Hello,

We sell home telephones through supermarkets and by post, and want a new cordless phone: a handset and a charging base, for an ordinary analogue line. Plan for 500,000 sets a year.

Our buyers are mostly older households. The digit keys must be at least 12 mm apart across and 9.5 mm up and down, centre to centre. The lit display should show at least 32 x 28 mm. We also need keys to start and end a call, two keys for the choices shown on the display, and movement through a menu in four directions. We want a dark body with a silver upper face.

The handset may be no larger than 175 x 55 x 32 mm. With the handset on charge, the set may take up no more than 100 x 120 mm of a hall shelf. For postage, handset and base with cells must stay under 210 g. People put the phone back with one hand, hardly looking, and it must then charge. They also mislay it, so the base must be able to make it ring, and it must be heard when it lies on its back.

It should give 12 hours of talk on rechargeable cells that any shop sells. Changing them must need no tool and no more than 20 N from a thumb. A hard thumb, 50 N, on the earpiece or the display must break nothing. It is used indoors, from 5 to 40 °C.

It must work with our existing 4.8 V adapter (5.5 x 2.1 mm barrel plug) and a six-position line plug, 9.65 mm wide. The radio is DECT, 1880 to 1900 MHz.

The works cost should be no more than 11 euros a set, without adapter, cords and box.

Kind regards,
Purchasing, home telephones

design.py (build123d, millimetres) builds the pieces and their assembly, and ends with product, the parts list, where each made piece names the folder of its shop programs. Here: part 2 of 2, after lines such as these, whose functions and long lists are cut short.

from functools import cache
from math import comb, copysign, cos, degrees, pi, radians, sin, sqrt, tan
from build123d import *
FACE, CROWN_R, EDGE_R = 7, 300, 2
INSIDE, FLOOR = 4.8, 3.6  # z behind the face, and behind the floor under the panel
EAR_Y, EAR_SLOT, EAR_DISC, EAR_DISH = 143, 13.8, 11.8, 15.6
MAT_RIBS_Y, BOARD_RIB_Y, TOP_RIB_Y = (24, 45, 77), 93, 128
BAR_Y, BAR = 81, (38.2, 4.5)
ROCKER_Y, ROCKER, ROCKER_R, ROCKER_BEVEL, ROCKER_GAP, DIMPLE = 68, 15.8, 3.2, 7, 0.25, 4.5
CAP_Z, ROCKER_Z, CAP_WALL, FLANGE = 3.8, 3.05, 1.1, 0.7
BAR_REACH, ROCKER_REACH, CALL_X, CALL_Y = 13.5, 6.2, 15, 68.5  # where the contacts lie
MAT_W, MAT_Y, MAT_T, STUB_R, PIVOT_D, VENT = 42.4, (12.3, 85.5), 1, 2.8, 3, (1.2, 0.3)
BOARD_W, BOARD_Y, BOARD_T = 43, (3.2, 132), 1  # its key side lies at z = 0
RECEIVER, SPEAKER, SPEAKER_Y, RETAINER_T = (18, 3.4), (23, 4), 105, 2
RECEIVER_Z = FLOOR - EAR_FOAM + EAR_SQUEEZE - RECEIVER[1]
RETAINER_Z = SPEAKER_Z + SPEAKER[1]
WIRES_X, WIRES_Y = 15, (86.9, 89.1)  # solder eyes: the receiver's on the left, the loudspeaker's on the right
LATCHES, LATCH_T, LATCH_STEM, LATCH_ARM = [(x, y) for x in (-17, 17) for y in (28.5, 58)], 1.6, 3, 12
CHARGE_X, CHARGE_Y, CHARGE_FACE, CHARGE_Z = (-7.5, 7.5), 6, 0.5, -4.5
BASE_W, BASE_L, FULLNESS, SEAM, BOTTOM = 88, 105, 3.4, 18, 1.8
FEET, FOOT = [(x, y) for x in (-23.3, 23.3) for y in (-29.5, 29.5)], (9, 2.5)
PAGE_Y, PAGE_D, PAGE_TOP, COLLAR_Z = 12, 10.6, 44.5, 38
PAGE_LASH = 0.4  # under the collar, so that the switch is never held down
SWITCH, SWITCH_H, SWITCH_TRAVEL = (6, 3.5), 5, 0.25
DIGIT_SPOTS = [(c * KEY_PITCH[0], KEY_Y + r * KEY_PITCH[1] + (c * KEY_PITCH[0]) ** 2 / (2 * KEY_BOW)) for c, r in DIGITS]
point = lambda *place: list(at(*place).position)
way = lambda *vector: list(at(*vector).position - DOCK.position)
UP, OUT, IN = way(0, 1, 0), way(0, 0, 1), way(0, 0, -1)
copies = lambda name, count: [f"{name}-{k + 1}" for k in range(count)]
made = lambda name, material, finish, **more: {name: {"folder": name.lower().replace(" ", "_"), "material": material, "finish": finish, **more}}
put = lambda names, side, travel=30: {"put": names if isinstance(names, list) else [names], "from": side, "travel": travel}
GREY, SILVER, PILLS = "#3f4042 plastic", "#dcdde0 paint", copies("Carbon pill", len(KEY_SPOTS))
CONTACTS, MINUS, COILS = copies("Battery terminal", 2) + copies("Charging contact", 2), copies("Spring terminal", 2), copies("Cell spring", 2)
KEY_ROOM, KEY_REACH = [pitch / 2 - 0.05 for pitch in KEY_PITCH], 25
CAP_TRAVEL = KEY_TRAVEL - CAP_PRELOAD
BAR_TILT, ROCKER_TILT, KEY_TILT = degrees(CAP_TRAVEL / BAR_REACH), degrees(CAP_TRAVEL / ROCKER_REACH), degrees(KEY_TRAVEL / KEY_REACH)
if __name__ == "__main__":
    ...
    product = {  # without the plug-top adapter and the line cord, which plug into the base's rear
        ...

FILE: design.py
        "pieces": {
            **{k: v for name in ("Lower shell", "Upper shell", "Paging key", "Front shell", "Rear shell", "Battery cover", "Speaker retainer") for k, v in made(name, "ABS", GREY).items()},
            **{k: v for name in ("Talk key", "End key", "Soft key bar", "Rocker") for k, v in made(name, "ABS", SILVER).items()},
            **{k: v for name in ("Display gasket", "Receiver gasket", "Speaker gasket", "Cell pad") for k, v in made(name, "foam", "black foam").items()},
            **made("Face panel", "ABS", SILVER, set=True),
            **made("Window", "acrylic", "clear"),
            **made("Light guide", "PC", "clear"),
            **made("Reflector", "PET", "white plastic"),
            **made("Diffuser", "PET", "#f2f4f2 plastic"),
            **made("Key mat", "silicone", "#454648 plastic"),
            **made("Microphone boot", "silicone", "black rubber"),
            **made("Handset board", "FR4", "green plastic"),
            **made("Base board", "FR4", "green plastic"),
            **made("Shield can", "steel DC01", "tin"),
            **made("Battery terminal", "brass C260", "nickel"),
            **made("Spring terminal", "brass C260", "nickel"),
            **made("Cell spring", "spring steel", "nickel"),
            **made("Charging contact", "brass C260", "nickel"),
            **made("Charging spring", "phosphor bronze", "nickel", flexible=True),
            "LCD": {"bought": "LCD 96 x 64, image 32 x 28 mm, chip-on-glass 3.3 V with solder tail", "material": "glass", "finish": "#e4eae4 plastic", "grams": 6.5},
            "Receiver": {"bought": "receiver 18 mm 32 ohm 30 mW", "finish": "black plastic", "grams": 2.5},
            "Loudspeaker": {"bought": "loudspeaker 23 mm 8 ohm 0.5 W", "finish": "zinc steel", "grams": 4.5},
            "Microphone": {"bought": "electret microphone 4 x 1.5 mm 2 V", "finish": "aluminium", "grams": 0.1},
            "Carbon pill": {"bought": "conductive silicone pill 3 x 0.5", "material": "silicone", "finish": "black rubber", "grams": 0.005},
            "Paging switch": {"bought": "tactile switch 6 x 6 x 5, 1.6 N", "finish": "black plastic", "grams": 0.2},
            "Switch plunger": {"bought": "tactile switch 6 x 6 x 5, 1.6 N", "finish": "black plastic", "grams": 0.04},
            "Cell": {"bought": "CELL AAA"},  # rechargeable NiMH, 1.2 V, 750 mAh, in series through a fuse on the board; named by size only
            "Foot": {"bought": f"FOOT {FOOT[0]}x{FOOT[1]}"},
            "Base screw": {"bought": "TAPPING 2.9x9.5"},
            "Case screw": {"bought": "TAPPING 2.2x8"},
            "Retainer screw": {"bought": "TAPPING 2.2x6.5"},
        },
        "bodies": {
            "base": ["Lower shell-1"],
            "handset": ["Front shell-1", "Face panel-1", "Window-1", "Key mat-1", *PILLS, "Display gasket-1", "LCD-1", "Diffuser-1", "Light guide-1", "Reflector-1", "Handset board-1", "Shield can-1",
                        "Microphone-1", "Microphone boot-1", "Receiver gasket-1", "Receiver-1", *CONTACTS, *MINUS, *COILS, "Rear shell-1", "Speaker gasket-1", "Loudspeaker-1",
                        "Speaker retainer-1", *copies("Retainer screw", 2), *copies("Case screw", 2), *copies("Cell", 2), "Battery cover-1", "Cell pad-1"],
            "talk key": ["Talk key-1"], "end key": ["End key-1"], "bar": ["Soft key bar-1"], "rocker": ["Rocker-1"],
            "paging key": ["Paging key-1"], "plunger": ["Switch plunger-1"],
        },
        "joins": [
            ["Face panel-1", "Front shell-1", "stake"], ["Window-1", "Front shell-1", "glue"], ["Rear shell-1", "Front shell-1", "snap"],
            ["Battery cover-1", "Rear shell-1", "snap"],
            ["Display gasket-1", "Front shell-1", "glue"], ["Receiver gasket-1", "Front shell-1", "glue"], ["Speaker gasket-1", "Rear shell-1", "glue"], ["Cell pad-1", "Battery cover-1", "glue"],
            ["Reflector-1", "Handset board-1", "glue"], ["Light guide-1", "Reflector-1", "glue"], ["Diffuser-1", "Light guide-1", "glue"], ["LCD-1", "Diffuser-1", "glue"],
            *[[name, "Key mat-1", "overmould"] for name in PILLS],
            *[[name, "Handset board-1", "solder"] for name in ("LCD-1", "Shield can-1", "Microphone-1", *CONTACTS, *MINUS)],
            *[[*pair, "solder"] for pair in zip(COILS, MINUS)],
            *[[name, "Base board-1", "solder"] for name in ("Paging switch-1", *copies("Charging spring", 2))],
            *[[name, "Lower shell-1", "glue"] for name in copies("Foot", 4)],
        ],
        "joints": [
            {"name": "lift", "type": "slide", "on": "base", "moves": "handset", "at": point(0, 0, CHARGE_Z), "axis": UP, "range": [0, 45], "comes_out": True},
            *[{"name": name, "type": "slide", "on": "handset", "moves": f"{name} key", "at": point(side * CALL_X, CALL_Y, INSIDE), "axis": IN, "range": [0, CAP_TRAVEL]} for name, side in (("talk", -1), ("end", 1))],
            # Bar and rocker tilt on rubber posts of the mat, which also give a little along their axes
            {"name": "soft keys", "type": "hinge", "on": "handset", "moves": "bar", "at": point(0, BAR_Y, CAP_Z), "axis": UP, "range": [-BAR_TILT, BAR_TILT]},
            {"name": "menu", "type": "ball", "on": "handset", "moves": "rocker", "at": point(0, ROCKER_Y, INSIDE), "axis": OUT,
             "range": {"tilt": [-ROCKER_TILT, ROCKER_TILT], "lean": [-ROCKER_TILT, ROCKER_TILT], "turn": [-1, 1]}},
            {"name": "page", "type": "slide", "on": "base", "moves": "paging key", "at": [0, PAGE_Y, COLLAR_Z], "axis": [0, 0, -1], "range": [-PAGE_LASH, SWITCH_TRAVEL]},
            {"name": "click", "type": "slide", "on": "base", "moves": "plunger", "at": [0, PAGE_Y, SEAM + SWITCH[1]], "axis": [0, 0, -1], "range": [0, SWITCH_TRAVEL]},
        ],
        "cables": [{"d": 0.7, "finish": colour, "through": [["handset", point(*place), way(*heading)] for place, heading in route]}
                   for y, lane, colour in zip(WIRES_Y, (-1, 1), ("red plastic", "black plastic")) for route in (
            [((-WIRES_X, y, -BOARD_T), (0, 0, -1)), ((-WIRES_X, y + 8, lane - 5.5), (0, 1, 0)), ((-WIRES_X, TOP_RIB_Y, lane - 5.5), (0, 1, 0)), ((-7, EAR_Y - lane, RECEIVER_Z), (0, 0, 1))],
            [((WIRES_X, y, -BOARD_T), (0, 0, -1)), ((WIRES_X, y + 8, lane - 5.5), (0, 1, 0)), ((WIRES_X, TOP_RIB_Y + lane, -9), (0, 0, -1)), ((WIRES_X + lane, SPEAKER_Y + 10, -10), (0, -1, 0)),
             ((10.4, SPEAKER_Y - lane, RETAINER_Z), (0, 0, -1))])],  # the loudspeaker's loop lets the shells lie side by side for soldering
        "limbs": [
            {"name": f"key {label}", "of": "Key mat-1", "box": [[x - KEY_ROOM[0], y - KEY_ROOM[1], -0.1], [x + KEY_ROOM[0], y + KEY_ROOM[1], FACE + 2]],
             "at": point(x, y - KEY_REACH, MAT_T), "axis": [-1, 0, 0], "range": [0, KEY_TILT], "with": [name]}
            for label, (x, y), name in zip([*"123456789", "star", "0", "hash"], DIGIT_SPOTS, PILLS)],
        "followers": [{"joint": "click", "between": ["Switch plunger-1", "Paging key-1"], "toward": -1}],
        "bends": [["Key mat-1", name] for name in ("Talk key-1", "End key-1", "Soft key bar-1", "Rocker-1")],

        "order": [
            put("Upper shell-1", [0, 0, -1]),  # the base is built upside down
            put("Paging key-1", [0, 0, -1]),
            {"group": "base board", "steps": [put("Base board-1", [0, 0, 1]), put(["Paging switch-1", "Switch plunger-1"], [0, 0, 1]), put(copies("Charging spring", 2), [0, 0, -1])]},
            put("@base board", [0, 0, -1]),
            put("Lower shell-1", [0, 0, -1]),
            put(copies("Base screw", 4), [0, 0, -1]),
            put(copies("Foot", 4), [0, 0, -1], 5),
            {"group": "handset", "steps": [
                put("Front shell-1", OUT), put("Face panel-1", OUT), put("Window-1", OUT),
                put(["Display gasket-1", "Receiver gasket-1"], IN), put("Receiver-1", IN), put(["Talk key-1", "End key-1", "Soft key bar-1"], IN),
                {"group": "keypad", "steps": [put("Key mat-1", IN), put(PILLS, IN, 5), put("Rocker-1", OUT)]},  # the pills lie in the mould before the mat is formed
                put("@keypad", IN),
                *[{"group": f"minus {k + 1}", "steps": [put(MINUS[k], IN), put(COILS[k], way(0, side, 0), 5)]} for k, side in enumerate((1, -1))],
                {"group": "board", "steps": [put("Handset board-1", IN), put(["Shield can-1", *CONTACTS], IN), put("@minus 1", IN), put("@minus 2", IN),
                                             put(["Microphone-1", "Reflector-1"], OUT), put(["Microphone boot-1", "Light guide-1"], OUT), put("Diffuser-1", OUT), put("LCD-1", OUT)]},
                put("@board", IN),
                {"group": "back", "steps": [put("Rear shell-1", IN), put("Speaker gasket-1", OUT), put("Loudspeaker-1", OUT), put("Speaker retainer-1", OUT), put(copies("Retainer screw", 2), OUT)]},
                put("@back", IN), put(copies("Case screw", 2), IN), put("Cell-1", IN), put("Cell-2", IN),
                {"group": "cover", "steps": [put("Battery cover-1", IN), put("Cell pad-1", OUT)]},
                {"put": ["@cover"], "path": [way(0, -LATCH_ARM, 0), way(0, 0, -20)]}]},
            put("@handset", UP, 45),
        ],
        "spec": {"size": [BASE_W, BASE_L, 168], "grams": 189, "volts": 4.8, "run_hours": 14,  # the adapter's volts, and hours of talk
                 "loads": [{"on": "Face panel-1", "newtons": 50, "way": IN, "at": point(0, EAR_Y, FACE)}, {"on": "Window-1", "newtons": 50, "way": IN}]},
        "show": [
            {"move": {"page": SWITCH_TRAVEL}, "seconds": 0.3}, {"move": {"page": 0}, "light": True, "seconds": 0.4}, {"move": {"lift": 45}, "seconds": 1.2},
            *[{"move": {key: to}, "seconds": 0.2} for key, stroke in (("menu.tilt", ROCKER_TILT), ("soft keys", BAR_TILT), ("key 1", KEY_TILT), ("key 5", KEY_TILT), ("key 9", KEY_TILT),
                                                                      ("talk", CAP_TRAVEL), ("end", CAP_TRAVEL)) for to in (stroke, 0)],
            {"move": {"lift": 0}, "seconds": 1.2},
        ],
    }
